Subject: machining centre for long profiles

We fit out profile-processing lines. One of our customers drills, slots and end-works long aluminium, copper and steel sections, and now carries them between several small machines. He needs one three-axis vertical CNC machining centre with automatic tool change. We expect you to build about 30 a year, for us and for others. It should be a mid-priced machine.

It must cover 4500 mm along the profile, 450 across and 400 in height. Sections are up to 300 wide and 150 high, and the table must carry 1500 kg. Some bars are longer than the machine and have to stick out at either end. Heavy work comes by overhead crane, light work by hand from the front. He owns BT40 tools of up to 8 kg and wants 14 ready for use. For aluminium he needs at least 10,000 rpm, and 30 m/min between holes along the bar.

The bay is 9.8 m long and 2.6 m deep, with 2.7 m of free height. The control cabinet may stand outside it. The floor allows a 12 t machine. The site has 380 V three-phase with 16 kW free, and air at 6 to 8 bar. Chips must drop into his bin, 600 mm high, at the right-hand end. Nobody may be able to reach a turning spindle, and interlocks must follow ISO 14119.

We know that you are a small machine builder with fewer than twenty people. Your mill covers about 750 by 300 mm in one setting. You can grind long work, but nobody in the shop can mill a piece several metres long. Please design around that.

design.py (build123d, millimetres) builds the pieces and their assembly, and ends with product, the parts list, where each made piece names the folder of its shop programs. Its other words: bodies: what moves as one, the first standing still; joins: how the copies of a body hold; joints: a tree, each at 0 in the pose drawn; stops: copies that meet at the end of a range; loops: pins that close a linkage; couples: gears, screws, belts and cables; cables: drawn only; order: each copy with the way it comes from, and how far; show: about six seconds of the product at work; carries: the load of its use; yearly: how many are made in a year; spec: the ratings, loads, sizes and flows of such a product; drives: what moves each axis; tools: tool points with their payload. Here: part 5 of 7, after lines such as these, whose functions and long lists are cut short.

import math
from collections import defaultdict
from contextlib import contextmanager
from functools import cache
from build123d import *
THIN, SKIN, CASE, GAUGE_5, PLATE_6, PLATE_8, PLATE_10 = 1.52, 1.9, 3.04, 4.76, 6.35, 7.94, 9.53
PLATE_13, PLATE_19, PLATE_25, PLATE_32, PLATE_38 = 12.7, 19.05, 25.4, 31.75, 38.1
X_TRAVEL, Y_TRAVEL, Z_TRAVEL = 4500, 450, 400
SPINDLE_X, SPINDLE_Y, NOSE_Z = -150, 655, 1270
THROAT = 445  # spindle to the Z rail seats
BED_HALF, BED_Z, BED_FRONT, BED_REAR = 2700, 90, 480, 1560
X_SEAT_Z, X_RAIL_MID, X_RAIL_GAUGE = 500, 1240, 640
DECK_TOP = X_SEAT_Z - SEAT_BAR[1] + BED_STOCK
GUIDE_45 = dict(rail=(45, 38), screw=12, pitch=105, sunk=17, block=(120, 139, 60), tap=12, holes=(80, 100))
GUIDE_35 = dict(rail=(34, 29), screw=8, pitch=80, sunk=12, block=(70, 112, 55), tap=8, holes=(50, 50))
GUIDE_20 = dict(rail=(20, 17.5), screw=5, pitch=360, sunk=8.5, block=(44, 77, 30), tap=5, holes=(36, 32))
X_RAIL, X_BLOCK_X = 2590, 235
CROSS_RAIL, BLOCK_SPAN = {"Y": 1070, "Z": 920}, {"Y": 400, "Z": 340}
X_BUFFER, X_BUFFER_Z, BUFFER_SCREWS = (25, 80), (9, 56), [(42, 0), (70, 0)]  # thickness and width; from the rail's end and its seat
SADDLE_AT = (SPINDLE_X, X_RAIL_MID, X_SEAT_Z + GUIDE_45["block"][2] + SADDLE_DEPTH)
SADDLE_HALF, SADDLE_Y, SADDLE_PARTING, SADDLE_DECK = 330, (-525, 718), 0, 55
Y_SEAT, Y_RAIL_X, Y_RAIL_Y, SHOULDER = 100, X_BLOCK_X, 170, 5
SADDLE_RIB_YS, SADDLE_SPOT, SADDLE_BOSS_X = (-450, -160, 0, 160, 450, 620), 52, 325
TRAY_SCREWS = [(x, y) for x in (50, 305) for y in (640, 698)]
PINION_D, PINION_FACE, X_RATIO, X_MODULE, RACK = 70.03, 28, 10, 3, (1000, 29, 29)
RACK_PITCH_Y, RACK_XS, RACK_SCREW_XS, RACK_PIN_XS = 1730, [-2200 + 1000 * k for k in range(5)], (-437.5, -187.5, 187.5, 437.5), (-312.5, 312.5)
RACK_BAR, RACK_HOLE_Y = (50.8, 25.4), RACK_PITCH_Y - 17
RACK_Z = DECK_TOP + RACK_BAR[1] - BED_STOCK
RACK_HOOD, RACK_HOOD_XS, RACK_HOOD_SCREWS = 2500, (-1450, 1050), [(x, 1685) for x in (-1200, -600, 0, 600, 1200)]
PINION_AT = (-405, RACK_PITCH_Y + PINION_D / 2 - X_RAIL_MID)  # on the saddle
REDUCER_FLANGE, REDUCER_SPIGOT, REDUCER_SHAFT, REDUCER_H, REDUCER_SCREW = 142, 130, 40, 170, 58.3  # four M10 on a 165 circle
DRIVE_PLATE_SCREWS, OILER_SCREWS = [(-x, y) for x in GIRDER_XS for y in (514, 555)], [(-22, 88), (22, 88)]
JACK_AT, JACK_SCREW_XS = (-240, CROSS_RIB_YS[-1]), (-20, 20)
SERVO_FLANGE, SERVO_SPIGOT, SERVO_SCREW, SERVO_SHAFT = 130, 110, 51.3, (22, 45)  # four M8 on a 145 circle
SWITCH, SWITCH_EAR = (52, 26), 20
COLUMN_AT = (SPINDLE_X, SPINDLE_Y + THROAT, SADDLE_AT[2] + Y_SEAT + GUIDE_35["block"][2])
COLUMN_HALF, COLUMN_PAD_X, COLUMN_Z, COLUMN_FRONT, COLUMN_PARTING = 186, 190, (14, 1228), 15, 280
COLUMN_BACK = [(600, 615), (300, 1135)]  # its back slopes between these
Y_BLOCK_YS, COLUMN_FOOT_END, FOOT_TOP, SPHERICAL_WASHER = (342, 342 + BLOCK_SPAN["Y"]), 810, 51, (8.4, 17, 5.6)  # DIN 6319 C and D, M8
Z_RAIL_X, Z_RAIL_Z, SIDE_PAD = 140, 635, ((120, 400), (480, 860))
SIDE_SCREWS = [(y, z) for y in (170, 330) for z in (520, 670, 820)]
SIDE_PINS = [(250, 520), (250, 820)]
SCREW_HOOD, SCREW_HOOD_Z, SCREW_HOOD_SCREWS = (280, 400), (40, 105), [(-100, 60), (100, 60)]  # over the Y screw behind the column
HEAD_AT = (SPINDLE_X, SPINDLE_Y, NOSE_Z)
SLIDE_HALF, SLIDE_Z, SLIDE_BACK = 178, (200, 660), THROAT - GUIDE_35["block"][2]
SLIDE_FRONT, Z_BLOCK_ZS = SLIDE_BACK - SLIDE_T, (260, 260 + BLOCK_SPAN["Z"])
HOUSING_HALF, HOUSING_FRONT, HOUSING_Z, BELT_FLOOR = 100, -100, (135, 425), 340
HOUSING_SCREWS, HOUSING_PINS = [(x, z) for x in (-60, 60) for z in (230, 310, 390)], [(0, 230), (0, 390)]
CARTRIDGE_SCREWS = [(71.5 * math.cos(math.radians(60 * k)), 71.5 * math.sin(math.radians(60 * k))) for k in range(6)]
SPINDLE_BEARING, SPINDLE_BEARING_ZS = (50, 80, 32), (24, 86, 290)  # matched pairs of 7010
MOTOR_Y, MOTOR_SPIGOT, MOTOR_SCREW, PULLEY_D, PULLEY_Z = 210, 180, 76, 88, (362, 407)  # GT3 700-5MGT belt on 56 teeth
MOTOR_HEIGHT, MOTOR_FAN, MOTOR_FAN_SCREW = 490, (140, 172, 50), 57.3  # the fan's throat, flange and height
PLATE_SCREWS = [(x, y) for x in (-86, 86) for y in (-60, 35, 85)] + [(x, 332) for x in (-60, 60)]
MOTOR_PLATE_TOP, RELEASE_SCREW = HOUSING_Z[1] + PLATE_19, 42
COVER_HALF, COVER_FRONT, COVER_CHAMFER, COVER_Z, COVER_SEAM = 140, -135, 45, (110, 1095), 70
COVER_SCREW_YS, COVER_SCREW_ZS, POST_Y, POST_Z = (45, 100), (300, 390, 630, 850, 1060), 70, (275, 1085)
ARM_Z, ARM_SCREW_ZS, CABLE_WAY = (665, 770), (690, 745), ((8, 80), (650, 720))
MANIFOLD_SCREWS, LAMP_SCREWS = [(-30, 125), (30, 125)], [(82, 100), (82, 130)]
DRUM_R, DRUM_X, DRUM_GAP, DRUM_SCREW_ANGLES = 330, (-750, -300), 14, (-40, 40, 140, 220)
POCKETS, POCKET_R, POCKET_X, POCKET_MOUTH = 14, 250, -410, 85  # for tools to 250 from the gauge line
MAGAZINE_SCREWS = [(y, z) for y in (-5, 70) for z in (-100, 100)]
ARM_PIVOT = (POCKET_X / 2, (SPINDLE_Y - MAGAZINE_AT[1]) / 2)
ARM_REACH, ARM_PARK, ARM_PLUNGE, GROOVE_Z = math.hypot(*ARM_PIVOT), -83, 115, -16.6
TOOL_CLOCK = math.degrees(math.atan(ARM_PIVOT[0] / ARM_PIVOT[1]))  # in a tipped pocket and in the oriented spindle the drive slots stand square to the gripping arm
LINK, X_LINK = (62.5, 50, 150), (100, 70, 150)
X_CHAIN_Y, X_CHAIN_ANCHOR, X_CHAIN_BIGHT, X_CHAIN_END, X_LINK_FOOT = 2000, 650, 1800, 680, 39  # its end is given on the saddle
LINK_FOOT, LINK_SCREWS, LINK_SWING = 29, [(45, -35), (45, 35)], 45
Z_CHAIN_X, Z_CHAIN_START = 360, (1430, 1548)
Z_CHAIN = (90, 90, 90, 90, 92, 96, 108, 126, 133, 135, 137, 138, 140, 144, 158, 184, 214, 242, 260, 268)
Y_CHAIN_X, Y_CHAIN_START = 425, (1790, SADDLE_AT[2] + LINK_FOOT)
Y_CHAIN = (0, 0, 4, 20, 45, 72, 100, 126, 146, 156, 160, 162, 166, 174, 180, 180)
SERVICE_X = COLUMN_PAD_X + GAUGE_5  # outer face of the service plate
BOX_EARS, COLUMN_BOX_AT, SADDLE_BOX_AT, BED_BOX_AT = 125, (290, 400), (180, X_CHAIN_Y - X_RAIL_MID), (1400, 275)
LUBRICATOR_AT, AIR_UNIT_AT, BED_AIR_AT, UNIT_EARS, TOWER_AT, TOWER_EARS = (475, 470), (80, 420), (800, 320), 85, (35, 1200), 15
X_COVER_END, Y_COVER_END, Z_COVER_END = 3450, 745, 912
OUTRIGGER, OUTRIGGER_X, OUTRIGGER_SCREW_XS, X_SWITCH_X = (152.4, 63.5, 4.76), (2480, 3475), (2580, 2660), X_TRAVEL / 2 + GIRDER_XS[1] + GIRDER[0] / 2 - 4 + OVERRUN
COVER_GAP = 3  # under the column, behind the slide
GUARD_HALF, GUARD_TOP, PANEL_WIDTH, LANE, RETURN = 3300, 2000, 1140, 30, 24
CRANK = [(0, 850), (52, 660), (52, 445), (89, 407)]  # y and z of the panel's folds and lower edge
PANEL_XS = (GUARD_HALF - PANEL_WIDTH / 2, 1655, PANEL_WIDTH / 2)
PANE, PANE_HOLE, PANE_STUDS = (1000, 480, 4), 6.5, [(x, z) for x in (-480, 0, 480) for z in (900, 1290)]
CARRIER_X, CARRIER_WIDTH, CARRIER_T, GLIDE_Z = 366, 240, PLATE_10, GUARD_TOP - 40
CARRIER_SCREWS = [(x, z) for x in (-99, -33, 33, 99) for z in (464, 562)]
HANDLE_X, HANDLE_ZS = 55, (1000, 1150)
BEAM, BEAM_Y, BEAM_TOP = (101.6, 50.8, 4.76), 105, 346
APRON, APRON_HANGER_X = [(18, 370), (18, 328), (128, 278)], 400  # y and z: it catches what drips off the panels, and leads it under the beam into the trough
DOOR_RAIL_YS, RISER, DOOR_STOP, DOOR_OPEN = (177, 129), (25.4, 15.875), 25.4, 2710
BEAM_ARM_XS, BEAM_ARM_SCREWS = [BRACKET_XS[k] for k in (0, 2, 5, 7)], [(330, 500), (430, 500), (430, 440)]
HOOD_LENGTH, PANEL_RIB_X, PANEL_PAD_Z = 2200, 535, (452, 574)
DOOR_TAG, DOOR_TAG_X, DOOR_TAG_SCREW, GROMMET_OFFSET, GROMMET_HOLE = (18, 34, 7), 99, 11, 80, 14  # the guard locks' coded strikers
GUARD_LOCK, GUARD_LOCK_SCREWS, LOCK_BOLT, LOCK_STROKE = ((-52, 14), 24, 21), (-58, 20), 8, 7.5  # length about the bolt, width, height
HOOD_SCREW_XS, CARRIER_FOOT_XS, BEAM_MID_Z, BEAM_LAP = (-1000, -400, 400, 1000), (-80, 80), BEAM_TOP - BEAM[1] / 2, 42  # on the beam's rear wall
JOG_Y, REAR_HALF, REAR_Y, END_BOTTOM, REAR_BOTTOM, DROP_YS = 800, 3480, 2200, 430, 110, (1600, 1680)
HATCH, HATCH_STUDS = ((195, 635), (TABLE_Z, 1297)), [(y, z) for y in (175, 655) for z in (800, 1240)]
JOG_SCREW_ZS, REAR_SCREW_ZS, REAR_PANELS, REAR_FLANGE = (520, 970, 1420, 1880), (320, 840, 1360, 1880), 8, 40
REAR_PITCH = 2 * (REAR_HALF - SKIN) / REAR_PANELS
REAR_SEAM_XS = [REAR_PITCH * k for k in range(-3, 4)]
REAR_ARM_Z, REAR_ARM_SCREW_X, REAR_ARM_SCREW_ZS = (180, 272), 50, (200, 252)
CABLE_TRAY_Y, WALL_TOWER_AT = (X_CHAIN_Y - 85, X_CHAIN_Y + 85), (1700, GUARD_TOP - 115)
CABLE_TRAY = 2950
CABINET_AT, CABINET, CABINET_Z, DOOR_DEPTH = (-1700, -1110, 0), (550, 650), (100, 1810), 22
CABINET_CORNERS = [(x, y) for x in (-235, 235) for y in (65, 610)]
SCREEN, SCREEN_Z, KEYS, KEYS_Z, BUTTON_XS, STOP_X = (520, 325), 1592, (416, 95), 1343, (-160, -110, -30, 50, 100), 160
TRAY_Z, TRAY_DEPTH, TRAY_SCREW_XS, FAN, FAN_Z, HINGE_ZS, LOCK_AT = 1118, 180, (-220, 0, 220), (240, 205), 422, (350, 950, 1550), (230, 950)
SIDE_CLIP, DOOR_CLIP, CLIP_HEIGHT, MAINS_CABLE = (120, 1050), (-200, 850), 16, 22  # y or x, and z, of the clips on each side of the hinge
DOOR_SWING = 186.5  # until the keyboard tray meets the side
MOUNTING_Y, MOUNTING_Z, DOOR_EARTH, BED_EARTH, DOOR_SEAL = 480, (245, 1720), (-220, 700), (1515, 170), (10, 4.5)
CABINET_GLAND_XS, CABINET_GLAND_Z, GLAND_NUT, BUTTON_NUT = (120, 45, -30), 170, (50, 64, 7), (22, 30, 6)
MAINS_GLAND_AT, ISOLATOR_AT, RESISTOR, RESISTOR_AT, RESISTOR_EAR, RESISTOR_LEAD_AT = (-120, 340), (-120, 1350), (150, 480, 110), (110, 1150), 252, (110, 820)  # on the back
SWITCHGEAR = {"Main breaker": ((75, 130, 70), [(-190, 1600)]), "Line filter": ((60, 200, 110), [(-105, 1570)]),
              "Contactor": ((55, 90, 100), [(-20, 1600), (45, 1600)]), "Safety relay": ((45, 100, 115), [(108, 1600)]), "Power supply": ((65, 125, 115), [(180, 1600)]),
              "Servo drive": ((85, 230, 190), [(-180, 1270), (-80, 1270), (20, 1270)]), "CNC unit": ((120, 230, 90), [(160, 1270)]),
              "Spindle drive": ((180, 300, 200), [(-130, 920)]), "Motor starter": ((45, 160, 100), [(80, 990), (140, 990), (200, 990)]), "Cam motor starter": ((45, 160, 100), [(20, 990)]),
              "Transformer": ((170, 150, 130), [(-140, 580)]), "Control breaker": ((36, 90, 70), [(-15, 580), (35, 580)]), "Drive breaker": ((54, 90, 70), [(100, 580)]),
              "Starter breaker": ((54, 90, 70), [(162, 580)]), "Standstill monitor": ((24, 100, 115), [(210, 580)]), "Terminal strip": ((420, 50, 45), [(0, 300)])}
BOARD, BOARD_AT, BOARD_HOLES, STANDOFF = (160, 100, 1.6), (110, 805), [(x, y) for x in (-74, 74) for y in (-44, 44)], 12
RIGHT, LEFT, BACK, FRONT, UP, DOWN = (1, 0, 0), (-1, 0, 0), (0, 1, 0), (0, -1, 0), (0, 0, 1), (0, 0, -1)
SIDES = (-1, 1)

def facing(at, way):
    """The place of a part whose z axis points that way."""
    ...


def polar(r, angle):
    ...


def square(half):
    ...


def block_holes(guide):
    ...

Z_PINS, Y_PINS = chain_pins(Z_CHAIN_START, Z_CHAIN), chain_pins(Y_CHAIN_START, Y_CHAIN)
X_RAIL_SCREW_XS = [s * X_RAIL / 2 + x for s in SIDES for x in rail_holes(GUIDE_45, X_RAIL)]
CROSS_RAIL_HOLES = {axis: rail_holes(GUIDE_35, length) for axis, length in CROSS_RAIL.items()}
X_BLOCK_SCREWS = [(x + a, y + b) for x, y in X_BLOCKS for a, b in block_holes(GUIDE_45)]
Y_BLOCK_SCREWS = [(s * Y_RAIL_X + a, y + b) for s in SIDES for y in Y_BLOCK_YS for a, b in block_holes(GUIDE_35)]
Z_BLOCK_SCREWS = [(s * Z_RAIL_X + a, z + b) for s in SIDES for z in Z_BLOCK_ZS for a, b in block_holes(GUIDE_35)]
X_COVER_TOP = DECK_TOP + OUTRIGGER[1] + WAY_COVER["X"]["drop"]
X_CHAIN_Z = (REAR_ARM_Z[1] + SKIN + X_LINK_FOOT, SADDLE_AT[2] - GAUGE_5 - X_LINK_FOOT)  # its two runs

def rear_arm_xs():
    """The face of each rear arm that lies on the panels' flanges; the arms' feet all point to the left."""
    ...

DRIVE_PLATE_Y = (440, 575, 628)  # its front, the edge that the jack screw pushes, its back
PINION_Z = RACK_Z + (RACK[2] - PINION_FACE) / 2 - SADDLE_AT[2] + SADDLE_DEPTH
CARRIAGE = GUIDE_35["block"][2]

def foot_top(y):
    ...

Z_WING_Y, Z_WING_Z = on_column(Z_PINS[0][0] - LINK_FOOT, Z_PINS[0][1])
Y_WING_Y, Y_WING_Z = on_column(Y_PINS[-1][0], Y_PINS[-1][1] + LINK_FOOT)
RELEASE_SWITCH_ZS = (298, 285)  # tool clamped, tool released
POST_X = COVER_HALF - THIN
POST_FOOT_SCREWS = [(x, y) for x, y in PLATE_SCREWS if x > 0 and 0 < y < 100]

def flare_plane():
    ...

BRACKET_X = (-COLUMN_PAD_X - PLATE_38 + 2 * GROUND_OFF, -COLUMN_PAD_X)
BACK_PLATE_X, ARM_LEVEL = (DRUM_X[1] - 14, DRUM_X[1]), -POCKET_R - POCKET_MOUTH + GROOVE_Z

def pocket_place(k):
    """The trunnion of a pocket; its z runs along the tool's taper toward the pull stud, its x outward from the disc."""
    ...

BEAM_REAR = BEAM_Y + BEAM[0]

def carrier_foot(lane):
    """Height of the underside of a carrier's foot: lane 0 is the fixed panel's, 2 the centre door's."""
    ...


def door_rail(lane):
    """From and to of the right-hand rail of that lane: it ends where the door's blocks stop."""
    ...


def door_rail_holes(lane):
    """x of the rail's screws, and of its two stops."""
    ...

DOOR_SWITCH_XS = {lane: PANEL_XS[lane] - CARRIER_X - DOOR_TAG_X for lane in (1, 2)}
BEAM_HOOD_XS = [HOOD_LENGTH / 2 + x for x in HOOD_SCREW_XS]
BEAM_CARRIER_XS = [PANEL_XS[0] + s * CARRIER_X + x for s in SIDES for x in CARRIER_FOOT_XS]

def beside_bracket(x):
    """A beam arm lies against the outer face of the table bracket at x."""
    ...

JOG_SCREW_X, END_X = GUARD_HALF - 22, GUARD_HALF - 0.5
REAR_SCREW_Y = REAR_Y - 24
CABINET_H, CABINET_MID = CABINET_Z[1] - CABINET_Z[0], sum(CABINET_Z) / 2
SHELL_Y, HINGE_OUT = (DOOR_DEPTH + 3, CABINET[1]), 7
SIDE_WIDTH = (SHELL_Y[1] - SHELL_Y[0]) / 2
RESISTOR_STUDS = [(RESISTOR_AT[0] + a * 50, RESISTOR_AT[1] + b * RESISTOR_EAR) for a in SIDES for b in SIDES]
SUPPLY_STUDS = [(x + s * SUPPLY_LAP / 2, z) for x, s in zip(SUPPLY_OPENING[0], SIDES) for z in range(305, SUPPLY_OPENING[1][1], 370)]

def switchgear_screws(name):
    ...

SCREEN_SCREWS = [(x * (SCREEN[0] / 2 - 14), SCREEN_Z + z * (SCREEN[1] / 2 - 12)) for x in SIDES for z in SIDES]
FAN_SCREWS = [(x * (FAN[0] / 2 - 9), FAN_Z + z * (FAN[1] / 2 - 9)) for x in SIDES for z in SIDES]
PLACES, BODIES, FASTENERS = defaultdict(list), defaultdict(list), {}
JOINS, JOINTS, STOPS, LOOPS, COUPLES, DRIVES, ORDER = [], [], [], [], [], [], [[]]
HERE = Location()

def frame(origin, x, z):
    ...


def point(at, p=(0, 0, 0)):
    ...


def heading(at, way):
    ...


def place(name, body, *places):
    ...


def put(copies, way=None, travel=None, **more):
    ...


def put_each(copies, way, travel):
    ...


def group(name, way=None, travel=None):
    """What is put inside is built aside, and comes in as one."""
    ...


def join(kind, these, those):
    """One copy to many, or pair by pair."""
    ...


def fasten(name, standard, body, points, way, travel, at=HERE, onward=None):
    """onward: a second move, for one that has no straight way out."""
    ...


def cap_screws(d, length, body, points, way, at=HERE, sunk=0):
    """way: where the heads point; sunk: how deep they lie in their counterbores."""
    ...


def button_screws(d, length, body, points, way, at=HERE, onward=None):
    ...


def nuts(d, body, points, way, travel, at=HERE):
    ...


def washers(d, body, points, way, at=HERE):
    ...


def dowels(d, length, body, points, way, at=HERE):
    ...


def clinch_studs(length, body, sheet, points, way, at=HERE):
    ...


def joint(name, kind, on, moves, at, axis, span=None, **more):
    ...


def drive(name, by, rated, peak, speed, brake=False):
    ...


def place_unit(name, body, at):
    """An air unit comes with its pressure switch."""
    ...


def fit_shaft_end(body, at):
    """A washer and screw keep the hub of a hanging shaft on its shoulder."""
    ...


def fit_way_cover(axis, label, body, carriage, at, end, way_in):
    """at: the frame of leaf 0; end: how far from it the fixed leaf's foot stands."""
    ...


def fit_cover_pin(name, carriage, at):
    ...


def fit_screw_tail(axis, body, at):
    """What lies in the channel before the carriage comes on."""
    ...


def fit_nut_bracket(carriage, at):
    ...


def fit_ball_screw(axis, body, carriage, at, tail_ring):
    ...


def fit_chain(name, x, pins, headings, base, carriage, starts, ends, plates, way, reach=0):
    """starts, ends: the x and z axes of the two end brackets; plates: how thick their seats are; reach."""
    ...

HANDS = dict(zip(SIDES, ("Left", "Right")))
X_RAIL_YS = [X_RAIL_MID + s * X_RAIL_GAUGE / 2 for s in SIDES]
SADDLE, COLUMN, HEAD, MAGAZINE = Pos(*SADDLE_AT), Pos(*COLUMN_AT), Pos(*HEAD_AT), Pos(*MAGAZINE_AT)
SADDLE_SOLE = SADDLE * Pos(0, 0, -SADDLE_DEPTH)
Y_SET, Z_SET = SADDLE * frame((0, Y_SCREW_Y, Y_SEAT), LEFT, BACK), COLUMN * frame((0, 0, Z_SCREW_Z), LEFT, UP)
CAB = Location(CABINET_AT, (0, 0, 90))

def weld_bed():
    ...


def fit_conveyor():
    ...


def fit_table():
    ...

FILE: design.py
def fit_x_axis():
    rail_top = X_SEAT_Z + GUIDE_45["rail"][1]
    for s in SIDES:
        put(place("X rail", "bed", *[(s * X_RAIL / 2, y, X_SEAT_Z) for y in X_RAIL_YS]), UP, 100)
    cap_screws(12, 40, "bed", [(x, y, rail_top - GUIDE_45["sunk"]) for y in X_RAIL_YS for x in X_RAIL_SCREW_XS], UP, sunk=GUIDE_45["sunk"])
    for x in (-X_BLOCK_X, X_BLOCK_X):
        put(place("X block", "saddle", *[(SPINDLE_X + x, y, X_SEAT_Z) for y in X_RAIL_YS]), RIGHT, X_RAIL - SPINDLE_X - x + 200)
    for s in SIDES:
        rail_ends = [Location((s * X_RAIL, y, X_SEAT_Z), (0, 0, 90 - 90 * s)) for y in X_RAIL_YS]
        stops = put(place("X stop", "bed", *rail_ends), UP, 80)
        cap_screws(10, 70, "bed", [(s * (X_RAIL + a), y + b, X_SEAT_Z + X_BUFFER_Z[1]) for y in X_RAIL_YS for a, b in BUFFER_SCREWS], UP)
        join("glue", stops, put(place("X buffer", "bed", *rail_ends), UP, 80))
    racks = put_each(place("Rack", "bed", *[(x, RACK_PITCH_Y, RACK_Z) for x in RACK_XS]), UP, 60)
    cap_screws(8, 35, "bed", [(x + a, RACK_HOLE_Y, RACK_Z + RACK[2] - 9) for x in RACK_XS for a in RACK_SCREW_XS], UP, sunk=9)
    join("press", ["Rack seat-1"], dowels(8, 40, "bed", [(x + a, RACK_HOLE_Y, RACK_Z - 13) for x in RACK_XS for a in RACK_PIN_XS], UP))
    put_each(place("Rack hood", "bed", *[(x, 0, RACK_Z) for x in RACK_HOOD_XS]), UP, 60)
    button_screws(5, 10, "bed", [(x + a, y, RACK_Z + THIN) for x in RACK_HOOD_XS for a, y in RACK_HOOD_SCREWS], UP)
    put(place("Outrigger", "bed", *[Location((s * OUTRIGGER_X[0], X_RAIL_MID, DECK_TOP + OUTRIGGER[1] / 2), (0, 0, 90 - 90 * s)) for s in SIDES]), UP, 100)
    cap_screws(12, 30, "bed", [(s * x, X_RAIL_MID + a * 45, DECK_TOP + OUTRIGGER[2]) for s in SIDES for x in OUTRIGGER_SCREW_XS for a in SIDES], UP, sunk=OUTRIGGER[1])
    for name, lift in (("Switch riser", 0), ("Limit switch", PLATE_8)):
        put(place(name, "bed", *[Location((s * X_SWITCH_X, X_RAIL_MID, DECK_TOP + OUTRIGGER[1] + lift), (0, 0, 90)) for s in SIDES]), UP, 50)
    cap_screws(4, 20, "bed", [(s * X_SWITCH_X, X_RAIL_MID + a * SWITCH_EAR, DECK_TOP + OUTRIGGER[1] + PLATE_8 + 6) for s in SIDES for a in SIDES], UP, sunk=20)
    put(place("Earth lug", "bed", frame((-BED_HALF, *BED_EARTH), UP, LEFT)), LEFT, 20)
    cap_screws(5, 10, "bed", [(-BED_HALF - 1.6, *BED_EARTH)], LEFT)
    for name, at, ears in (("Junction box", BED_BOX, BOX_EARS), ("Air unit", BED_AIR, UNIT_EARS)):
        put(place_unit(name, "bed", at), LEFT, 50)
        cap_screws(6, 12, "bed", [(s * ears, 0, 3) for s in SIDES], UP, at)
    put(place("Saddle", "saddle", SADDLE), UP, 200)
    cap_screws(12, 220, "saddle", [(x, y, SADDLE_SPOT) for x, y in X_BLOCK_SCREWS], UP, SADDLE, 40)
    at = SADDLE_SOLE * Pos(*PINION_AT, 0)
    with group("X drive", BACK, 300):
        put(place("Drive plate", "saddle", SADDLE_SOLE))
        output, sun = place("Reducer output", "pinion", at), place("Reducer input", "X rotor", at)
        put(place("Reducer", "saddle", at) + output + sun, UP, 120)
        cap_screws(10, 35, "saddle", [(x, y, -PLATE_19) for x, y in square(REDUCER_SCREW)], DOWN, at)
        pinion = put(place("Pinion", "pinion", at * Pos(0, 0, PINION_Z)), DOWN, 60)
        join("press", output, pinion)
        fit_shaft_end("pinion", at * Pos(0, 0, PINION_Z))
        put(place("Pinion oiler", "saddle", at), BACK, 60)
        cap_screws(6, 16, "saddle", [(x, y, -PLATE_19 - 5) for x, y in OILER_SCREWS], DOWN, at)
        flange = at * Pos(0, 0, REDUCER_H)
        servo = put(place("X servo", "saddle", flange) + place("X servo rotor", "X rotor", flange), UP, 80)
        join("press", sun, servo[1:])  # by the key and the reducer's own clamping hub
        cap_screws(8, 25, "saddle", [(x, y, 12) for x, y in square(SERVO_SCREW)], UP, flange)
    washers(12, "saddle", [(x, y, -PLATE_19) for x, y in DRIVE_PLATE_SCREWS], DOWN, SADDLE_SOLE)
    cap_screws(12, 40, "saddle", [(x, y, -PLATE_19 - 2.5) for x, y in DRIVE_PLATE_SCREWS], DOWN, SADDLE_SOLE)
    put(place("Jack block", "saddle", SADDLE_SOLE * Pos(*JACK_AT, 0)), BACK, 80)
    cap_screws(8, 30, "saddle", [(JACK_AT[0] + x, JACK_AT[1], -PLATE_19) for x in JACK_SCREW_XS], DOWN, SADDLE_SOLE)
    nuts(8, "saddle", [(JACK_AT[0], JACK_AT[1] + PLATE_19 / 2, -PLATE_19 / 2)], BACK, 30, SADDLE_SOLE)
    fasten("Jack screw", "ISO4017 M8x40", "saddle", [(JACK_AT[0], DRIVE_PLATE_Y[1] + 40, -PLATE_19 / 2)], BACK, 50, SADDLE_SOLE)
    put(place("Saddle tray", "saddle", SADDLE), DOWN, 30)
    cap_screws(8, 16, "saddle", [(x, y, -GAUGE_5) for x, y in TRAY_SCREWS], DOWN, SADDLE)
    put(place("Junction box", "saddle", SADDLE_BOX), DOWN, 50)
    for s, length in zip(SIDES, (16, 10)):
        button_screws(6, length, "saddle", [(s * BOX_EARS, 0, 3)], UP, SADDLE_BOX)
    joint("X", "slide", "bed", "saddle", (SPINDLE_X, X_RAIL_MID, X_SEAT_Z), RIGHT, (-X_TRAVEL / 2 - SPINDLE_X, X_TRAVEL / 2 - SPINDLE_X))
    joint("pinion", "hinge", "saddle", "pinion", point(at), UP)
    joint("X rotor", "hinge", "saddle", "X rotor", point(flange), UP)
    turn = -360 / (math.pi * PINION_D)
    COUPLES.append({"follows": "pinion", "drive": "X", "ratio": round(turn, 3), "between": pinion + racks[2:3], "unit": True})
    COUPLES.append({"follows": "X rotor", "drive": "X", "ratio": round(turn * X_RATIO, 2), "between": sun + output, "unit": True})
    drive("X", servo, 3840, 11500, 667)  # 14.3 Nm, 10:1 at 94 %, on the pinion's radius
    for s in SIDES:
        root = SPINDLE_X + s * (SADDLE_HALF + 1)
        pin = fit_way_cover("X", f"{HANDS[s].lower()} X cover", "bed", "saddle", frame((root, X_RAIL_MID, X_COVER_TOP), (-s, 0, 0), UP), X_COVER_END - s * root, (UP, 400))
        fit_cover_pin("Long cover pin", "saddle", pin)


BED_BOX = frame((-BED_HALF, *BED_BOX_AT), UP, LEFT)
BED_AIR = frame((-BED_HALF, *BED_AIR_AT), UP, LEFT)
SADDLE_BOX = SADDLE * frame((*SADDLE_BOX_AT, -GAUGE_5), BACK, DOWN)
COLUMN_BOX = COLUMN * frame((SERVICE_X, *COLUMN_BOX_AT), BACK, RIGHT)
WALL_TOWER = frame((SKIN - REAR_HALF, *WALL_TOWER_AT), UP, RIGHT)


def fit_cross_rails(axis, body, places, out):
    put(place({"Y": "Long cross rail", "Z": "Cross rail"}[axis], body, *places), out, 100)
    for at in places:
        cap_screws(8, 30, body, [(x, 0, GUIDE_35["rail"][1] - GUIDE_35["sunk"]) for x in CROSS_RAIL_HOLES[axis]], UP, at, GUIDE_35["sunk"])


def fit_y_axis():
    fit_cross_rails("Y", "saddle", [SADDLE * frame((s * Y_RAIL_X, Y_RAIL_Y, Y_SEAT), BACK, UP) for s in SIDES], UP)
    for y in Y_BLOCK_YS:
        put(place("Cross block", "column", *[COLUMN * frame((s * Y_RAIL_X, y, -CARRIAGE), BACK, UP) for s in SIDES]), BACK, 1000 - y)
    ring = fit_screw_tail("Y", "saddle", Y_SET)
    root = COLUMN_AT[1] + COLUMN_PARTING
    pin = fit_way_cover("Y", "Y cover", "saddle", "column", frame((SPINDLE_X, root, COLUMN_AT[2] - COVER_GAP), BACK, UP), root - Y_COVER_END, (UP, 200))
    with group("column", UP, 300):
        put(place("Column", "column", COLUMN))
        fit_nut_bracket("column", Y_SET)
    put(place("Spherical washer", "column", *[COLUMN * Pos(x, y, foot_top(y)) for x, y in Y_BLOCK_SCREWS]), UP, 20)
    for length, middle in zip((65, 60), Y_BLOCK_YS):
        cap_screws(8, length, "column", [(x, y, foot_top(y) + SPHERICAL_WASHER[2]) for x, y in Y_BLOCK_SCREWS if abs(y - middle) < BLOCK_SPAN["Y"] / 2], UP, COLUMN)
    drive("Y", fit_ball_screw("Y", "saddle", "column", Y_SET, ring), 3400, 10200, 800)
    fit_cover_pin("Cover pin", "column", pin)
    put(place("Screw hood", "column", COLUMN), BACK, 450)
    button_screws(6, 12, "column", [(x, COLUMN_BACK[0][0] + CASE, z) for x, z in SCREW_HOOD_SCREWS], BACK, COLUMN)
    joint("Y", "slide", "saddle", "column", point(SADDLE, (0, Y_RAIL_Y, Y_SEAT)), BACK, (-Y_TRAVEL, 0))


def fit_spindle():
    seat = HOUSING_Z[0] - 25
    rings = [HEAD * Pos(0, 0, z) for z in SPINDLE_BEARING_ZS]
    shaft, drawbar = place("Spindle shaft", "spindle", HEAD), place("Drawbar", "spindle", HEAD)
    put(place("Spindle cartridge", "head", HEAD) + shaft + drawbar + place("Disc springs", "spindle", HEAD) + place("Spindle bearing outer rings", "head", *rings)
        + place("Spindle bearing inner rings", "spindle", *rings), DOWN, 350)
    fasten("Cap screw M10x45", "ISO4762 M10x45", "head", [(x, y, seat) for x, y in CARTRIDGE_SCREWS], DOWN, seat + 60, HEAD, onward=(0, -400, 0))
    pulley = put(place("Spindle pulley", "spindle", HEAD * Pos(0, 0, PULLEY_Z[0])), UP, 120)
    put(place("Spindle locknut", "spindle", HEAD * Pos(0, 0, PULLEY_Z[1])), UP, 60)
    belt = put(place("Spindle belt", "head", HEAD * Pos(0, 0, PULLEY_Z[0] + 2.5)), UP, 120)
    put(place("Motor plate", "head", HEAD * Pos(0, 0, HOUSING_Z[1])), UP, 60)
    flange = HEAD * Pos(0, MOTOR_Y, MOTOR_PLATE_TOP)
    with group("spindle motor", UP, 150):
        motor = put(place("Spindle motor", "head", flange) + place("Spindle motor rotor", "spindle rotor", flange))
        driver = put(place("Motor pulley", "spindle rotor", HEAD * Location((0, MOTOR_Y, PULLEY_Z[1]), (180, 0, 0))), DOWN, 60)
        join("press", motor[1:], driver)
        fit_shaft_end("spindle rotor", HEAD * Pos(0, MOTOR_Y, PULLEY_Z[0]))
        put(place("Spindle fan", "head", flange * Pos(0, 0, MOTOR_HEIGHT)), UP, 30)
        cap_screws(4, 12, "head", [(x, y, MOTOR_HEIGHT + 6) for x, y in square(MOTOR_FAN_SCREW)], UP, flange, 45)
    cap_screws(12, 30, "head", [(x, y, 15) for x, y in square(MOTOR_SCREW)], UP, flange)
    top = HEAD * Pos(0, 0, MOTOR_PLATE_TOP)
    release = place("Release cylinder", "head", top) + place("Release ram", "release ram", top)
    put(release + place("Release switch", "head", *[top * Pos(0, 0, z) for z in RELEASE_SWITCH_ZS]), FRONT, 200)
    cap_screws(10, 30, "head", [(x, y, 16) for x, y in square(RELEASE_SCREW)], UP, top)
    middle = sum(y for _, y in POST_FOOT_SCREWS) / 2
    for s in SIDES:
        with group(f"{HANDS[s].lower()} cover post", (s, 0, 0), 150):
            post = put(place("Cover post", "head", HEAD * Pos(s * (POST_X - PLATE_6 / 2), 0, 0)))
            join("weld", post, put(place("Post foot", "head", top * Location((0, middle, 0), (0, 0, 90 - 90 * s))), (-s, 0, 0), 30))
    under_feet = [(x, y) for x, y in PLATE_SCREWS if (abs(x), y) in POST_FOOT_SCREWS]
    cap_screws(10, 45, "head", [(x, y, PLATE_6) for x, y in under_feet], UP, top)
    washers(10, "head", [(x, y, 0) for x, y in PLATE_SCREWS if (x, y) not in under_feet], UP, top)
    cap_screws(10, 40, "head", [(x, y, 2) for x, y in PLATE_SCREWS if (x, y) not in under_feet], UP, top)
    put(place("Coolant nozzles", "head", HEAD), DOWN, 200)
    cap_screws(6, 35, "head", [(x, y, seat) for x, y in MANIFOLD_SCREWS], DOWN, HEAD)
    put(place("Work lamp", "head", HEAD), RIGHT, 150)
    cap_screws(6, 12, "head", [(x, y, HOUSING_Z[0] - 4) for x, y in LAMP_SCREWS], DOWN, HEAD)
    join("snap", put(place("Tool holder", "spindle", HEAD), DOWN, 130), drawbar)  # the drawbar's jaws close behind the pull stud, and its springs pull with 7.85 kN
    joint("spindle", "hinge", "head", "spindle", HEAD_AT, UP)
    joint("spindle rotor", "hinge", "head", "spindle rotor", point(flange), UP)
    COUPLES.append({"follows": "spindle rotor", "drive": "spindle", "between": driver + pulley, "belt": belt[0]})
    drive("spindle", motor, 48, 72, 72000)
    joint("tool release", "slide", "head", "release ram", point(top), DOWN, (0, 13))
    drive("tool release", release, 35000, 35000, 40)


def fit_z_axis():
    fit_cross_rails("Z", "column", [COLUMN * frame((s * Z_RAIL_X, 0, Z_RAIL_Z), UP, FRONT) for s in SIDES], FRONT)
    for z in Z_BLOCK_ZS:
        put(place("Cross block", "head", *[HEAD * frame((s * Z_RAIL_X, THROAT, z), UP, FRONT) for s in SIDES]), UP, 950 - z)
    ring = fit_screw_tail("Z", "column", Z_SET)
    root = NOSE_Z + SLIDE_Z[0]
    pin = fit_way_cover("Z", "Z cover", "column", "head", frame((SPINDLE_X, SPINDLE_Y + SLIDE_BACK + COVER_GAP, root), UP, FRONT), root - Z_COVER_END, (FRONT, 200))
    with group("head", FRONT, 300):
        slide = put(place("Z slide", "head", HEAD))
        put(place("Head housing", "head", HEAD), FRONT, 50)
        cap_screws(12, 45, "head", [(x, SLIDE_BACK - 13.5, z) for x, z in HOUSING_SCREWS], BACK, HEAD, 14)
        join("press", slide, dowels(10, 50, "head", [(x, SLIDE_FRONT - 16, z) for x, z in HOUSING_PINS], BACK, HEAD))
        fit_nut_bracket("head", Z_SET)
    cap_screws(8, 40, "head", [(x, SLIDE_FRONT + 9.5, z) for x, z in Z_BLOCK_SCREWS], FRONT, HEAD, 10)
    drive("Z", fit_ball_screw("Z", "column", "head", Z_SET, ring), 8000, 24000, 333, brake=True)
    fit_cover_pin("Cover pin", "head", pin)
    joint("Z", "slide", "column", "head", point(COLUMN, (0, 0, Z_RAIL_Z)), UP, (-Z_TRAVEL, 0))


def fit_head_cover():
    put(place("Head side", "head", HEAD), LEFT, 30)
    with group("wing", UP, 1150):
        wing = put(place("Head wing", "head", HEAD))
        join("glue", wing, put(place("Edge trim", "head", HEAD), tuple(round(v, 6) for v in flare_plane().z_dir), 20))
    with group("hood", UP, 1100):
        hood = put(place("Head hood", "head", HEAD))
        join("weld", hood, put(place("Head lid", "head", HEAD), UP, 80))
    put(place("Chain arm", "head", HEAD), RIGHT, 150)
    for s in SIDES:
        button_screws(5, 8, "head", [(s * COVER_HALF, y, z) for y in COVER_SCREW_YS for z in COVER_SCREW_ZS], (s, 0, 0), HEAD)
    button_screws(5, 10, "head", [(COVER_HALF + CASE, COVER_SCREW_YS[1], z) for z in ARM_SCREW_ZS], RIGHT, HEAD)


def fit_magazine():
    tilting, arm = MAGAZINE * pocket_place(0), MAGAZINE * Location((*ARM_PIVOT, 0), (0, 0, ARM_PARK))
    with group("magazine", LEFT, 200):
        unit, disc, box = place("Magazine frame", "column", MAGAZINE), place("Magazine disc", "magazine", MAGAZINE), place("Cam box", "column", MAGAZINE)
        pockets = place("Tool pocket", "pocket", tilting) + place("Tool pocket", "magazine", *[MAGAZINE * pocket_place(k) for k in range(1, POCKETS)])
        sleeve, hands = place("Arm sleeve", "arm sleeve", arm), place("Change arm", "change arm", arm)
        put(unit + disc + pockets + box + sleeve + hands + place("Arm latch", "change arm", arm, arm * Rot(0, 0, 180)))
        join("snap", put(place("Tool holder", "magazine", *[MAGAZINE * pocket_place(k) * Location((0, 0, -POCKET_MOUTH), (0, 0, TOOL_CLOCK)) for k in range(1, POCKETS)]), LEFT, 130), pockets[1:])  # by each pocket's sprung balls
        with group("drum", LEFT, 400):
            drum = put(place("Drum", "column", MAGAZINE))
            join("weld", drum, put(place("Drum lid", "column", MAGAZINE), LEFT, 20))
        for angle in DRUM_SCREW_ANGLES:
            button_screws(5, 12, "column", [(sum(BACK_PLATE_X) / 2, *polar(DRUM_R, angle))], (0, *polar(1, angle)), MAGAZINE)
        put(place("Magazine bracket", "column", COLUMN), BACK, 700)
        cap_screws(12, 60, "column", [(BRACKET_X[1], y, z) for y, z in MAGAZINE_SCREWS], RIGHT, MAGAZINE)
    cap_screws(12, 60, "column", [(BRACKET_X[0], y, z) for y, z in SIDE_SCREWS], LEFT, COLUMN)
    join("press", ["Magazine bracket-1"], dowels(10, 50, "column", [(16 - COLUMN_PAD_X, y, z) for y, z in SIDE_PINS], LEFT, COLUMN))
    joint("magazine", "hinge", "column", "magazine", point(MAGAZINE, (POCKET_X, 0, 0)), RIGHT)
    joint("pocket", "hinge", "magazine", "pocket", point(tilting), FRONT, (0, 90), holds_by=pockets[:1] + disc)
    joint("arm swing", "hinge", "column", "arm sleeve", point(arm, (0, 0, -200)), UP, (0, 255), after={"arm plunge": -ARM_PLUNGE})
    joint("arm plunge", "slide", "arm sleeve", "change arm", point(arm, (0, 0, -250)), UP, (-ARM_PLUNGE, 0))
    drive("magazine", unit + disc, 120, 240, 60, brake=True)
    drive("arm swing", box + sleeve, 60, 120, 360, brake=True)
    drive("arm plunge", sleeve + hands, 800, 1600, 400, brake=True)


def fit_services():
    on_plate = lambda at: COLUMN * frame((SERVICE_X, *at), UP, RIGHT)
    with group("service plate", RIGHT, 200):
        plate = put(place("Service plate", "column", COLUMN))
        join("weld", plate, put(place("Y chain wing", "column", COLUMN * frame((0, Y_WING_Y, Y_WING_Z + PLATE_6), RIGHT, DOWN)) + place("Z chain wing", "column", COLUMN * frame((0, Z_WING_Y - PLATE_6, Z_WING_Z), RIGHT, BACK)), RIGHT, 50))
        for name, at, ear, thick in (("Junction box", COLUMN_BOX, BOX_EARS, 3), ("Lubricator", on_plate(LUBRICATOR_AT), UNIT_EARS, 3), ("Air unit", on_plate(AIR_UNIT_AT), UNIT_EARS, 3), ("Signal tower", on_plate(TOWER_AT), TOWER_EARS, 4)):
            put(place_unit(name, "column", at), RIGHT, 300)
            button_screws(6, 10, "column", [(s * ear, 0, thick) for s in SIDES], UP, at)
    cap_screws(12, 25, "column", [(SERVICE_X, y, z) for y, z in SIDE_SCREWS if z > 600], RIGHT, COLUMN)
    return (fit_chain("Y chain", Y_CHAIN_X, Y_PINS, Y_CHAIN, "saddle", "column", (FRONT, UP), (FRONT, DOWN), (GAUGE_5, PLATE_6), RIGHT),
            fit_chain("Z chain", Z_CHAIN_X, Z_PINS, Z_CHAIN, "column", "head", (DOWN, BACK), (DOWN, BACK), (PLATE_6, CASE), (0, 1, 1), LINK[0]))


def fit_panel(name, body, x, lane):
    at = Pos(x, -lane * LANE, 0)
    panel = put(place(name, body, at))
    ribs = put(place("Panel rib", body, *[at * Pos(s * PANEL_RIB_X, 0, 0) for s in SIDES]), BACK, 40)
    pads = put(place("Panel pad", body, *[at * Location((s * CARRIER_X, CRANK[1][0] + SKIN, sum(PANEL_PAD_Z) / 2), (0, 90 - 90 * s, 0)) for s in SIDES]), BACK, 60)
    join("weld", panel, ribs + pads)
    join("weld", ribs, pads)
    clinch_studs(15, body, panel, [(a, 0, z) for a, z in PANE_STUDS], BACK, at)
    put(place("Window pane", body, at), BACK, 40)
    put(place("Pane strip", body, *[at * Pos(a, SKIN + PANE[2], 0) for a, _ in PANE_STUDS[::2]]), BACK, 40)
    nuts(5, body, [(a, SKIN + PANE[2] + CASE, z) for a, z in PANE_STUDS], BACK, 12, at)
    return panel


def screw_panel(body, x, lane):
    button_screws(5, 16, body, [(x + s * CARRIER_X + a, CRANK[1][0] - lane * LANE, z) for s in SIDES for a, z in CARRIER_SCREWS], FRONT)


def fit_door_beam():
    riser_top = BEAM_TOP + RISER[1]
    outward = lambda s, x, y, z: Location((s * x, y, z), (0, 0, 90 - 90 * s))
    with group("door beam", FRONT, 700):
        beams = [put(place(f"{HANDS[s]} door beam", "bed", (0, BEAM_Y + BEAM[0] / 2, BEAM_MID_Z)), (s, 0, 0), 30)[0] for s in SIDES]
        weld_on = lambda copies: join("weld", [beams[2 * k // len(copies)] for k in range(len(copies))], copies)
        join("weld", beams[:1], beams[1:])
        weld_on(put(place("Beam arm", "bed", *[(beside_bracket(x), 0, 0) for x in BEAM_ARM_XS]), BACK, 50))
        weld_on(put(place("Rail riser", "bed", *[outward(s, 0, DOOR_RAIL_YS[0], BEAM_TOP) for s in SIDES]), UP, 30))
        apron_xs = [GUARD_HALF / 3 * (k - 2.5) for k in range(6)]
        hangers = put(place("Apron hanger", "bed", *[(x + s * APRON_HANGER_X, 0, 0) for x in apron_xs for s in SIDES]), FRONT, 30)
        weld_on(hangers)
        aprons = put_each(place("Apron", "bed", *[(x, 0, 0) for x in apron_xs]), DOWN, 120)
        join("weld", aprons, hangers[::2] + hangers[1::2])
        join("weld", aprons[:-1], aprons[1:])
        for s in SIDES:
            for lane, level, name in ((1, riser_top, "middle"), (2, BEAM_TOP, "centre")):
                body, y, (rail_screws, stop_xs) = f"{HANDS[s].lower()} {name} door", DOOR_RAIL_YS[lane - 1], door_rail_holes(lane)
                put(place(f"{name.title()} door rail", "bed", (s * sum(door_rail(lane)) / 2, y, level)), UP, 40)
                cap_screws(5, 16, "bed", [(s * x, y, level + 9) for x in rail_screws], UP, sunk=9)
                blocks = [put(place("Door block", body, (s * (PANEL_XS[lane] + a), y, level)), (s, 0, 0), DOOR_OPEN - PANEL_XS[lane] + CARRIER_X - a + 100)[0] for a in (-CARRIER_X, CARRIER_X)]
                stops = put(place("Door stop", "bed", *[(s * x, y, level) for x in stop_xs]), UP, 40)
                cap_screws(5, 16, "bed", [(s * x, y, level + 9) for x in stop_xs], UP, sunk=13)
                travel = DOOR_OPEN - PANEL_XS[lane]
                STOPS.extend({"joint": body, "at": at, "between": [a, b]} for at, a, b in zip((0, travel), blocks, stops))
        for lane, name, level in ((2, "centre", BEAM_TOP), (1, "middle", riser_top)):
            shut, y, foot = DOOR_SWITCH_XS[lane], DOOR_RAIL_YS[lane - 1], carrier_foot(lane)
            put(place("Grommet", "bed", *[(s * (shut - GROMMET_OFFSET), y, BEAM_TOP) for s in SIDES]), UP, 20)
            for s in SIDES:
                body, xs, at = f"{HANDS[s].lower()} {name} door", [s * (PANEL_XS[lane] + a) for a in (-CARRIER_X, CARRIER_X)], outward(s, shut, y, level)
                bolt = f"{body} bolt"
                lock = put(place("Door switch", "bed", at) + place("Door bolt", bolt, at), UP, 50)
                cap_screws(4, 12, "bed", [(a, 0, 6) for a in GUARD_LOCK_SCREWS], UP, at, 20)
                with group(f"{body} carrier", UP, 250):
                    put(place(f"{name.title()} door carrier", body, (xs[0], 0, 0)))
                    tag = put(place("Door tag", body, (s * shut, y, foot)), DOWN, 20)
                    button_screws(4, 16, body, [(s * shut, y + a * DOOR_TAG_SCREW, foot + CARRIER_T) for a in SIDES], UP)
                put(place(f"{name.title()} door carrier", body, (xs[1], 0, 0)), UP, 250)
                button_screws(5, 16, body, [(x + a, y + b, foot + CARRIER_T) for x in xs for a, b in block_holes(GUIDE_20)], UP)
                joint(bolt, "slide", "bed", bolt, point(at, (0, 0, GUARD_LOCK[2])), DOWN, (0, LOCK_STROKE))
                drive(bolt, lock, 10, 20, 100)
                joint(body, "slide", "bed", body, (s * PANEL_XS[lane], y, level + 15), (s, 0, 0), (0, DOOR_OPEN - PANEL_XS[lane]), after={bolt: LOCK_STROKE}, holds_by=lock[1:] + tag)
        put(place("Panel carrier", "bed", *[(s * PANEL_XS[0] + a, 0, 0) for s in SIDES for a in (-CARRIER_X, CARRIER_X)]), UP, 150)
        put_each(place("Rail hood", "bed", *[(s * HOOD_LENGTH / 2, 0, 0) for s in SIDES]), UP, 250)
        for xs, thick, length in ((BEAM_CARRIER_XS, CARRIER_T, 16), (BEAM_HOOD_XS, SKIN, 8)):
            button_screws(5, length, "bed", [(s * x, BEAM_REAR + thick, BEAM_MID_Z) for s in SIDES for x in xs], BACK)
    for x in BEAM_ARM_XS:
        s = math.copysign(1, x)
        cap_screws(12, 35, "bed", [(beside_bracket(x) + s * PLATE_13 / 2, y, z) for y, z in BEAM_ARM_SCREWS], (s, 0, 0))

def fit_front_guard():
    for s in SIDES:
        with group(f"{HANDS[s].lower()} front corner", FRONT, 900):
            panel = fit_panel("Front panel", "bed", s * PANEL_XS[0], 0)
            wall = put(place(f"{HANDS[s]} front end wall", "bed", HERE), (s, 0, 0), 80)
            join("weld", panel, wall)
            inward = (-s, 0, 0)
            clinch_studs(10, "bed", wall, [(s * (END_X + SKIN), y, z) for y, z in HATCH_STUDS], inward)
            put(place("Hatch cover", "bed", (END_X if s > 0 else SKIN - END_X, 0, 0)), inward, 30)
            nuts(5, "bed", [(s * (END_X - SKIN), y, z) for y, z in HATCH_STUDS], inward, 12)
        screw_panel("bed", s * PANEL_XS[0], 0)
    for lane, name in ((1, "middle"), (2, "centre")):
        for s in SIDES:
            body, x = f"{HANDS[s].lower()} {name} door", s * PANEL_XS[lane]
            with group(body, FRONT, 200):
                fit_panel("Front panel" if lane == 1 else f"{HANDS[s]} centre door", body, x, lane)
                rib = f"Panel rib-{len(PLACES['Panel rib']) - (s < 0)}"
                join("glue", [rib], put(place("Door glide", body, (x + s * PANEL_RIB_X, -lane * LANE, 0)), BACK, 20))
                if lane == 2:
                    put(place("Door handle", body, frame((s * HANDLE_X, -lane * LANE, sum(HANDLE_ZS) / 2), UP, FRONT)), FRONT, 30)
                    button_screws(6, 12, body, [(s * HANDLE_X, SKIN - lane * LANE, z) for z in HANDLE_ZS], BACK)
            screw_panel(body, x, lane)


def fit_rear_guard():
    arms = []
    for k, x in enumerate(rear_arm_xs()):
        with group(f"rear arm {k + 1}", BACK, 300):
            arms += put(place("Rear arm", "bed", (x, 0, 0)))
            join("weld", arms[-1:], put(place("Rear arm foot", "bed", (x, BED_REAR, 0)), FRONT, 30))
    cap_screws(12, 35, "bed", [(x - REAR_ARM_SCREW_X, BED_REAR + PLATE_13, z) for x in rear_arm_xs() for z in REAR_ARM_SCREW_ZS], BACK)
    for s, x in zip(SIDES, (-BED_HALF, CABLE_TRAY - BED_HALF)):
        join("weld", put(place("Cable tray", "bed", (x, 0, REAR_ARM_Z[1])), (s, 0, 0), CABLE_TRAY + 100), [arm for arm, a in zip(arms, REAR_SEAM_XS) if x < a < x + CABLE_TRAY])
    for name, body, at, seat in (("X chain fixed end", "bed", frame((X_CHAIN_ANCHOR, X_CHAIN_Y, X_CHAIN_Z[0]), LEFT, UP), SKIN), ("X chain moving end", "saddle", frame((SPINDLE_X + X_CHAIN_END, X_CHAIN_Y, X_CHAIN_Z[1]), LEFT, DOWN), GAUGE_5)):
        put(place(name, body, at), heading(at, UP), 100)
        button_screws(6, 16, body, [(a, b, 5 - X_LINK_FOOT) for a, b in LINK_SCREWS], UP, at)
        nuts(6, body, [(a, b, -X_LINK_FOOT - seat) for a, b in LINK_SCREWS], DOWN, 15, at)
    middle = (GUARD_TOP + REAR_BOTTOM) / 2
    put_each(place("Rear panel", "bed", *[frame((REAR_PITCH * (k - (REAR_PANELS - 1) / 2), REAR_Y, middle), RIGHT, FRONT) for k in range(REAR_PANELS)]), BACK, 80)
    button_screws(6, 12, "bed", [(x + SKIN, REAR_SCREW_Y, z) for x in REAR_SEAM_XS for z in REAR_SCREW_ZS], RIGHT, onward=(0, -26, 0))
    for s in SIDES:
        put(place(f"{HANDS[s]} rear end wall", "bed", HERE), (s, 0, 0), 300)
        button_screws(6, 12, "bed", [(s * REAR_HALF, REAR_SCREW_Y, z) for z in REAR_SCREW_ZS], (s, 0, 0))
        nuts(6, "bed", [(s * (REAR_HALF - 2 * SKIN), REAR_SCREW_Y, z) for z in REAR_SCREW_ZS], (-s, 0, 0), 15)
        button_screws(6, 12, "bed", [(s * JOG_SCREW_X, JOG_Y - SKIN, z) for z in JOG_SCREW_ZS], FRONT)
        nuts(6, "bed", [(s * JOG_SCREW_X, JOG_Y + SKIN, z) for z in JOG_SCREW_ZS], BACK, 15)
    put(place("Signal tower", "bed", WALL_TOWER), RIGHT, 100)
    button_screws(6, 12, "bed", [(s * TOWER_EARS, 0, -SKIN) for s in SIDES], DOWN, WALL_TOWER)
    nuts(6, "bed", [(s * TOWER_EARS, 0, 4) for s in SIDES], UP, 15, WALL_TOWER)


def fit_cabinet():
    conduits = put([place(name, "bed", HERE)[0] for name in ("Floor conduit", "Motor conduit", "Signal conduit")], FRONT, 60)
    half, (low, high), front, back = CABINET[0] / 2, CABINET_Z, heading(CAB, FRONT), heading(CAB, BACK)
    with group("cabinet", front, 500):
        decks = put(place("Cabinet floor", "bed", CAB * Pos(0, 0, low)))
        reach = SIDE_WIDTH / 2
        sides = put_each(place("Cabinet side", "bed", *[CAB * frame((s * half, y, CABINET_MID), BACK, (-s, 0, 0)) for s in SIDES for y in (SHELL_Y[0] + reach, SHELL_Y[1] - reach)]), UP, 80)
        join("weld", sides[::2], sides[1::2])
        pins = [CAB * Pos(-half - HINGE_OUT, DOOR_DEPTH + 1.5, z) for z in HINGE_ZS]
        knuckles = put(place("Hinge wall leaf", "bed", *pins), heading(CAB, LEFT), 30)
        join("weld", sides[:1], knuckles)
        with group("mounting plate", UP, 1700):
            plate = put(place("Mounting plate", "bed", CAB * Pos(0, MOUNTING_Y, 0)))
            join("weld", plate, put(place("Air baffle", "bed", CAB), DOWN, 30))
        join("weld", plate, sides[1::2])
        decks += put(place("Cabinet roof", "bed", CAB * Pos(0, 0, high - CASE)), UP, 30)
        with group("cabinet back", back, 60):
            wall = put(place("Cabinet back", "bed", CAB * Pos(0, CABINET[1], 0)))
            clinch_studs(10, "bed", wall, [(x, CABINET[1], z) for x, z in RESISTOR_STUDS + SUPPLY_STUDS], BACK, CAB)
        for deck in decks:
            join("weld", [deck], sides + wall)
        join("weld", wall, sides[1::2])
        nuts(16, "bed", [(x, y, low) for x, y in CABINET_CORNERS], DOWN, 30, CAB)
        put(place("Cabinet foot", "bed", *[CAB * Pos(x, y, 0) for x, y in CABINET_CORNERS]), DOWN, 70)
        nuts(16, "bed", [(x, y, low + CASE) for x, y in CABINET_CORNERS], UP, 50, CAB)
        glands = [CAB * facing((x, CABINET[1] + THIN, CABINET_GLAND_Z), BACK) for x in CABINET_GLAND_XS]
        outlets = put(place("Conduit gland", "bed", *glands), back, 30)
        put(place("Gland nut", "bed", *[at * Pos(0, 0, -THIN - GLAND_NUT[2]) for at in glands]), front, 700)
        gland, switch = (CAB * frame((x, CABINET[1] + 2 * THIN, z), RIGHT, BACK) for x, z in (MAINS_GLAND_AT, ISOLATOR_AT))
        with group("supply plate", back, 120):
            put(place("Supply plate", "bed", CAB * Pos(0, CABINET[1] + THIN, 0)))
            put(place("Mains gland", "bed", gland) + place("Isolator handle", "bed", switch), back, 40)
            put(place("Gland nut", "bed", gland * Pos(0, 0, -THIN - GLAND_NUT[2])) + place("Button nut", "bed", switch * Pos(0, 0, -THIN - BUTTON_NUT[2])), front, 40)
            put(place("Isolator", "bed", switch), front, 30)
        nuts(5, "bed", [(x, CABINET[1] + 2 * THIN, z) for x, z in SUPPLY_STUDS], BACK, 15, CAB)
        put(place("Wall grommet", "bed", CAB * facing((RESISTOR_LEAD_AT[0], CABINET[1] + THIN, RESISTOR_LEAD_AT[1]), BACK)), back, 40)
        put(place("Braking resistor", "bed", CAB * Pos(RESISTOR_AT[0], CABINET[1] + THIN, RESISTOR_AT[1])), back, 30)
        nuts(5, "bed", [(x, CABINET[1] + THIN + 2, z) for x, z in RESISTOR_STUDS], BACK, 15, CAB)
        put(place("Eye bolt", "bed", *[CAB * Pos(x, y, high) for x, y in CABINET_CORNERS[::2]]), UP, 40)
        nuts(16, "bed", [(x, y, high - CASE) for x, y in CABINET_CORNERS[::2]], DOWN, 40, CAB)
        for name, (_, places) in SWITCHGEAR.items():
            put(place(name, "bed", *[CAB * Pos(x, MOUNTING_Y, z) for x, z in places]), front, 550)
        button_screws(5, 8, "bed", [(x, MOUNTING_Y - 3, z) for name in SWITCHGEAR for x, z in switchgear_screws(name)], FRONT, CAB)
        board = CAB * frame((BOARD_AT[0], MOUNTING_Y + CASE - STANDOFF, BOARD_AT[1]), RIGHT, FRONT)
        join("press", ["Mounting plate-1"], fasten("Standoff", f"STANDOFF M3x{STANDOFF}", "bed", [(x, y, -STANDOFF) for x, y in BOARD_HOLES], UP, 20, board))
        put(place("Relay board", "bed", board), front, 550)
        button_screws(3, 6, "bed", [(x, y, BOARD[2]) for x, y in BOARD_HOLES], UP, board)
        join("glue", put(place("Door seal", "bed", CAB * Pos(0, SHELL_Y[0], 0)), front, 30), sides[::2])
        leaf, lock = "cabinet door", CAB * Pos(LOCK_AT[0], 0, LOCK_AT[1])
        join("glue", sides[:1], put(place("Cable clip", "bed", CAB * frame((THIN - half, *SIDE_CLIP), UP, RIGHT)), path=[[60 * v for v in heading(CAB, RIGHT)], [200 * v for v in front]]))
        cam = put(place("Lock cam", "cabinet lock", lock), path=[[30 * v for v in heading(CAB, LEFT)], [100 * v for v in front]])
        with group(leaf, front, 150):
            door = put(place("Cabinet door", leaf, CAB * frame((0, 0, CABINET_MID), LEFT, BACK)))
            join("weld", door, put(place("Hinge door leaf", leaf, *pins), heading(CAB, LEFT), 30))
            clinch_studs(10, leaf, door, [(DOOR_EARTH[0], 0, DOOR_EARTH[1])], BACK, CAB)
            put(place("Earth lug", leaf, CAB * frame((DOOR_EARTH[0], THIN, DOOR_EARTH[1]), UP, BACK)), back, 15)
            nuts(5, leaf, [(DOOR_EARTH[0], THIN + 1.6, DOOR_EARTH[1])], BACK, 15, CAB)
            join("glue", door, put(place("Cable clip", leaf, CAB * frame((DOOR_CLIP[0], THIN, DOOR_CLIP[1]), UP, BACK)), back, 30))
            screen = CAB * Pos(0, 0, SCREEN_Z)
            bezel, tape, glass = (put(place(name, leaf, screen), front, 80) for name in ("Screen bezel", "Screen tape", "Screen glass"))
            join("glue", tape, bezel + glass)
            put(place("Filter fan", leaf, CAB * Pos(0, 0, FAN_Z)), front, 80)
            button_screws(5, 8, leaf, [(x, THIN, z) for x, z in SCREEN_SCREWS + FAN_SCREWS], BACK, CAB)
            put(place("Button plate", leaf, CAB * Pos(0, 0, KEYS_Z)), front, 30)
            for name, spots in (("Push button", [(x, -THIN, KEYS_Z) for x in BUTTON_XS]), ("Stop button", [(STOP_X, -THIN, KEYS_Z)]), ("Door lock", [(LOCK_AT[0], 0, LOCK_AT[1])])):
                put(place(name, leaf, *[CAB * facing(p, FRONT) for p in spots]), front, 60)
                put(place("Button nut", leaf, *[CAB * facing((x, THIN, z), BACK) for x, _, z in spots]), back, 60)
            tray = put(place("Keyboard tray", leaf, CAB * Pos(0, 0, TRAY_Z)), front, 30)
            button_screws(5, 10, leaf, [(x, -SKIN, TRAY_Z - 18) for x in TRAY_SCREW_XS], FRONT, CAB)
            nuts(5, leaf, [(x, THIN, TRAY_Z - 18) for x in TRAY_SCREW_XS], BACK, 15, CAB)
        join("press", knuckles, put(place("Hinge pin", "bed", *pins), UP, 85))
        join("rests", put(place("Keyboard", leaf, CAB * Pos(-55, -TRAY_DEPTH / 2, TRAY_Z + SKIN)) + place("Mouse", leaf, CAB * Pos(200, -TRAY_DEPTH / 2, TRAY_Z + SKIN)), UP, 60), tray)
    joint(leaf, "hinge", "bed", leaf, point(pins[1]), DOWN, (0, DOOR_SWING), after={"cabinet lock": 90}, holds_by=cam + sides[2:3])
    joint("cabinet lock", "hinge", leaf, "cabinet lock", point(lock), back, (0, 90), holds_by=cam + ["Door lock-1"])
    STOPS.append({"joint": leaf, "at": DOOR_SWING, "between": tray + sides[:1]})
    join("press", ["Junction box-1"] * len(conduits) + outlets, conduits)  # push-in glands


weld_bed()
fit_conveyor()
fit_door_beam()
fit_table()
fit_x_axis()
fit_y_axis()
fit_z_axis()
fit_spindle()
fit_head_cover()
fit_magazine()
Y_LINKS, Z_LINKS = fit_services()
fit_front_guard()
fit_rear_guard()
fit_cabinet()


# ---------------------------------------------------------------- cables and hoses

CABLES = []
POWER, SIGNAL, EARTH, AIR, COOLANT, OIL_LINE = "#d9691e rubber", "black rubber", "#9bb523 rubber", "#2a62b8 rubber", "#3f7d4b rubber", "#d8c98a rubber"


def lay(d, finish, *way):
    """way: a body's name and a frame hold for the corners that follow them; corners are rounded to 3.3 diameters, or to a number that stands before them.
    A list is a run of ready points."""
    body, at, radius, stations = "bed", HERE, 3.3 * d, []
    for item in way:
        if isinstance(item, str):
            body = item
        elif isinstance(item, Location):
            at = item
        elif isinstance(item, list):
            stations += [(on, Vector(*p), Vector(*tangent), 0) for on, p, tangent in item]
        elif isinstance(item, tuple):
            stations.append((body, Vector(*point(at, item)), None, radius))
        else:
            radius = item
    through = []
    for k, (on, p, tangent, radius) in enumerate(stations):
        come = (p - stations[k - 1][1]).normalized() if k else None
        go = (stations[k + 1][1] - p).normalized() if k + 1 < len(stations) else None
        if tangent is not None or come is None or go is None or come.get_angle(go) < 0.5:
            spots = [(p, next(v for v in (tangent, come, go) if v is not None))]
        else:
            setback = radius * math.tan(math.radians(come.get_angle(go) / 2))
            spots = [(p - come * setback, come), (p + go * setback, go)]
        through += [[on, [round(v, 1) for v in q], [round(v, 3) for v in t]] for q, t in spots]
    CABLES.append({"d": d, "finish": finish, "through": [p for k, p in enumerate(through) if not k or math.dist(p[1], through[k - 1][1]) > 1]})


def in_chain(links, pins, headings, x):
    return [(link, (SPINDLE_X + x, (a[0] + b[0]) / 2, (a[1] + b[1]) / 2), (0, *polar(1, h))) for link, a, b, h in zip(links, pins, pins[1:], headings)]


def x_loop(lane, layer):
    """Through the X chain, from its fixed end to the saddle; layer: how far outside its pins."""
    # The bight rolls at half the saddle's speed, so its points are given on the way cover's middle leaf, which has that speed
    y, low, top, rolling = X_CHAIN_Y + lane, X_CHAIN_Z[0] - layer, X_CHAIN_Z[1] + layer, "right X cover leaf 4"
    r = (top - low) / 2
    return [("bed", (X_CHAIN_ANCHOR + 40, y, low), RIGHT), (rolling, (X_CHAIN_BIGHT, y, low), RIGHT), (rolling, (X_CHAIN_BIGHT + r, y, low + r), UP), (rolling, (X_CHAIN_BIGHT, y, top), LEFT),
            ("saddle", (SPINDLE_X + X_CHAIN_END + 40, y, top), LEFT)]


def through_x_chain(lane, layer):
    """Along the tray, through the chain, and out of its moving end; what follows is given on the saddle."""
    return [(X_CHAIN_ANCHOR - 150, X_CHAIN_Y + lane, X_CHAIN_Z[0] - layer), x_loop(lane, layer), "saddle", SADDLE, (X_CHAIN_END - 90, SADDLE_BOX_AT[1] + lane, X_CHAIN_Z[1] + layer - SADDLE_AT[2])]


def in_conduit(way, across, up):
    """The corners of a lead that lies off a conduit's middle line."""
    corners, spots = [Vector(*p) for p in way], []
    for k, p in enumerate(corners):
        along = sum(((b - a).normalized() for a, b in zip(corners[max(k - 1, 0):k + 1], corners[max(k, 1):k + 2])), Vector())
        spots.append(tuple(p + along.cross(Vector(*UP)).normalized() * across + Vector(0, 0, up)))
    return spots


POWER_LAYER, SIGNAL_LAYER = 14, -14  # a shelf in the X chain parts them
# The leads in each floor conduit, 37 to 43 % of its bore: the three servos; spindle, changer, pump, conveyor and earth; inputs and outputs, guard locks and four encoders
CONDUIT_LEADS = [(POWER, (12, 12, 12)), (POWER, (14, 8, 12, 8, 5)), (SIGNAL, (12, 8, 8, 9, 8, 8))]
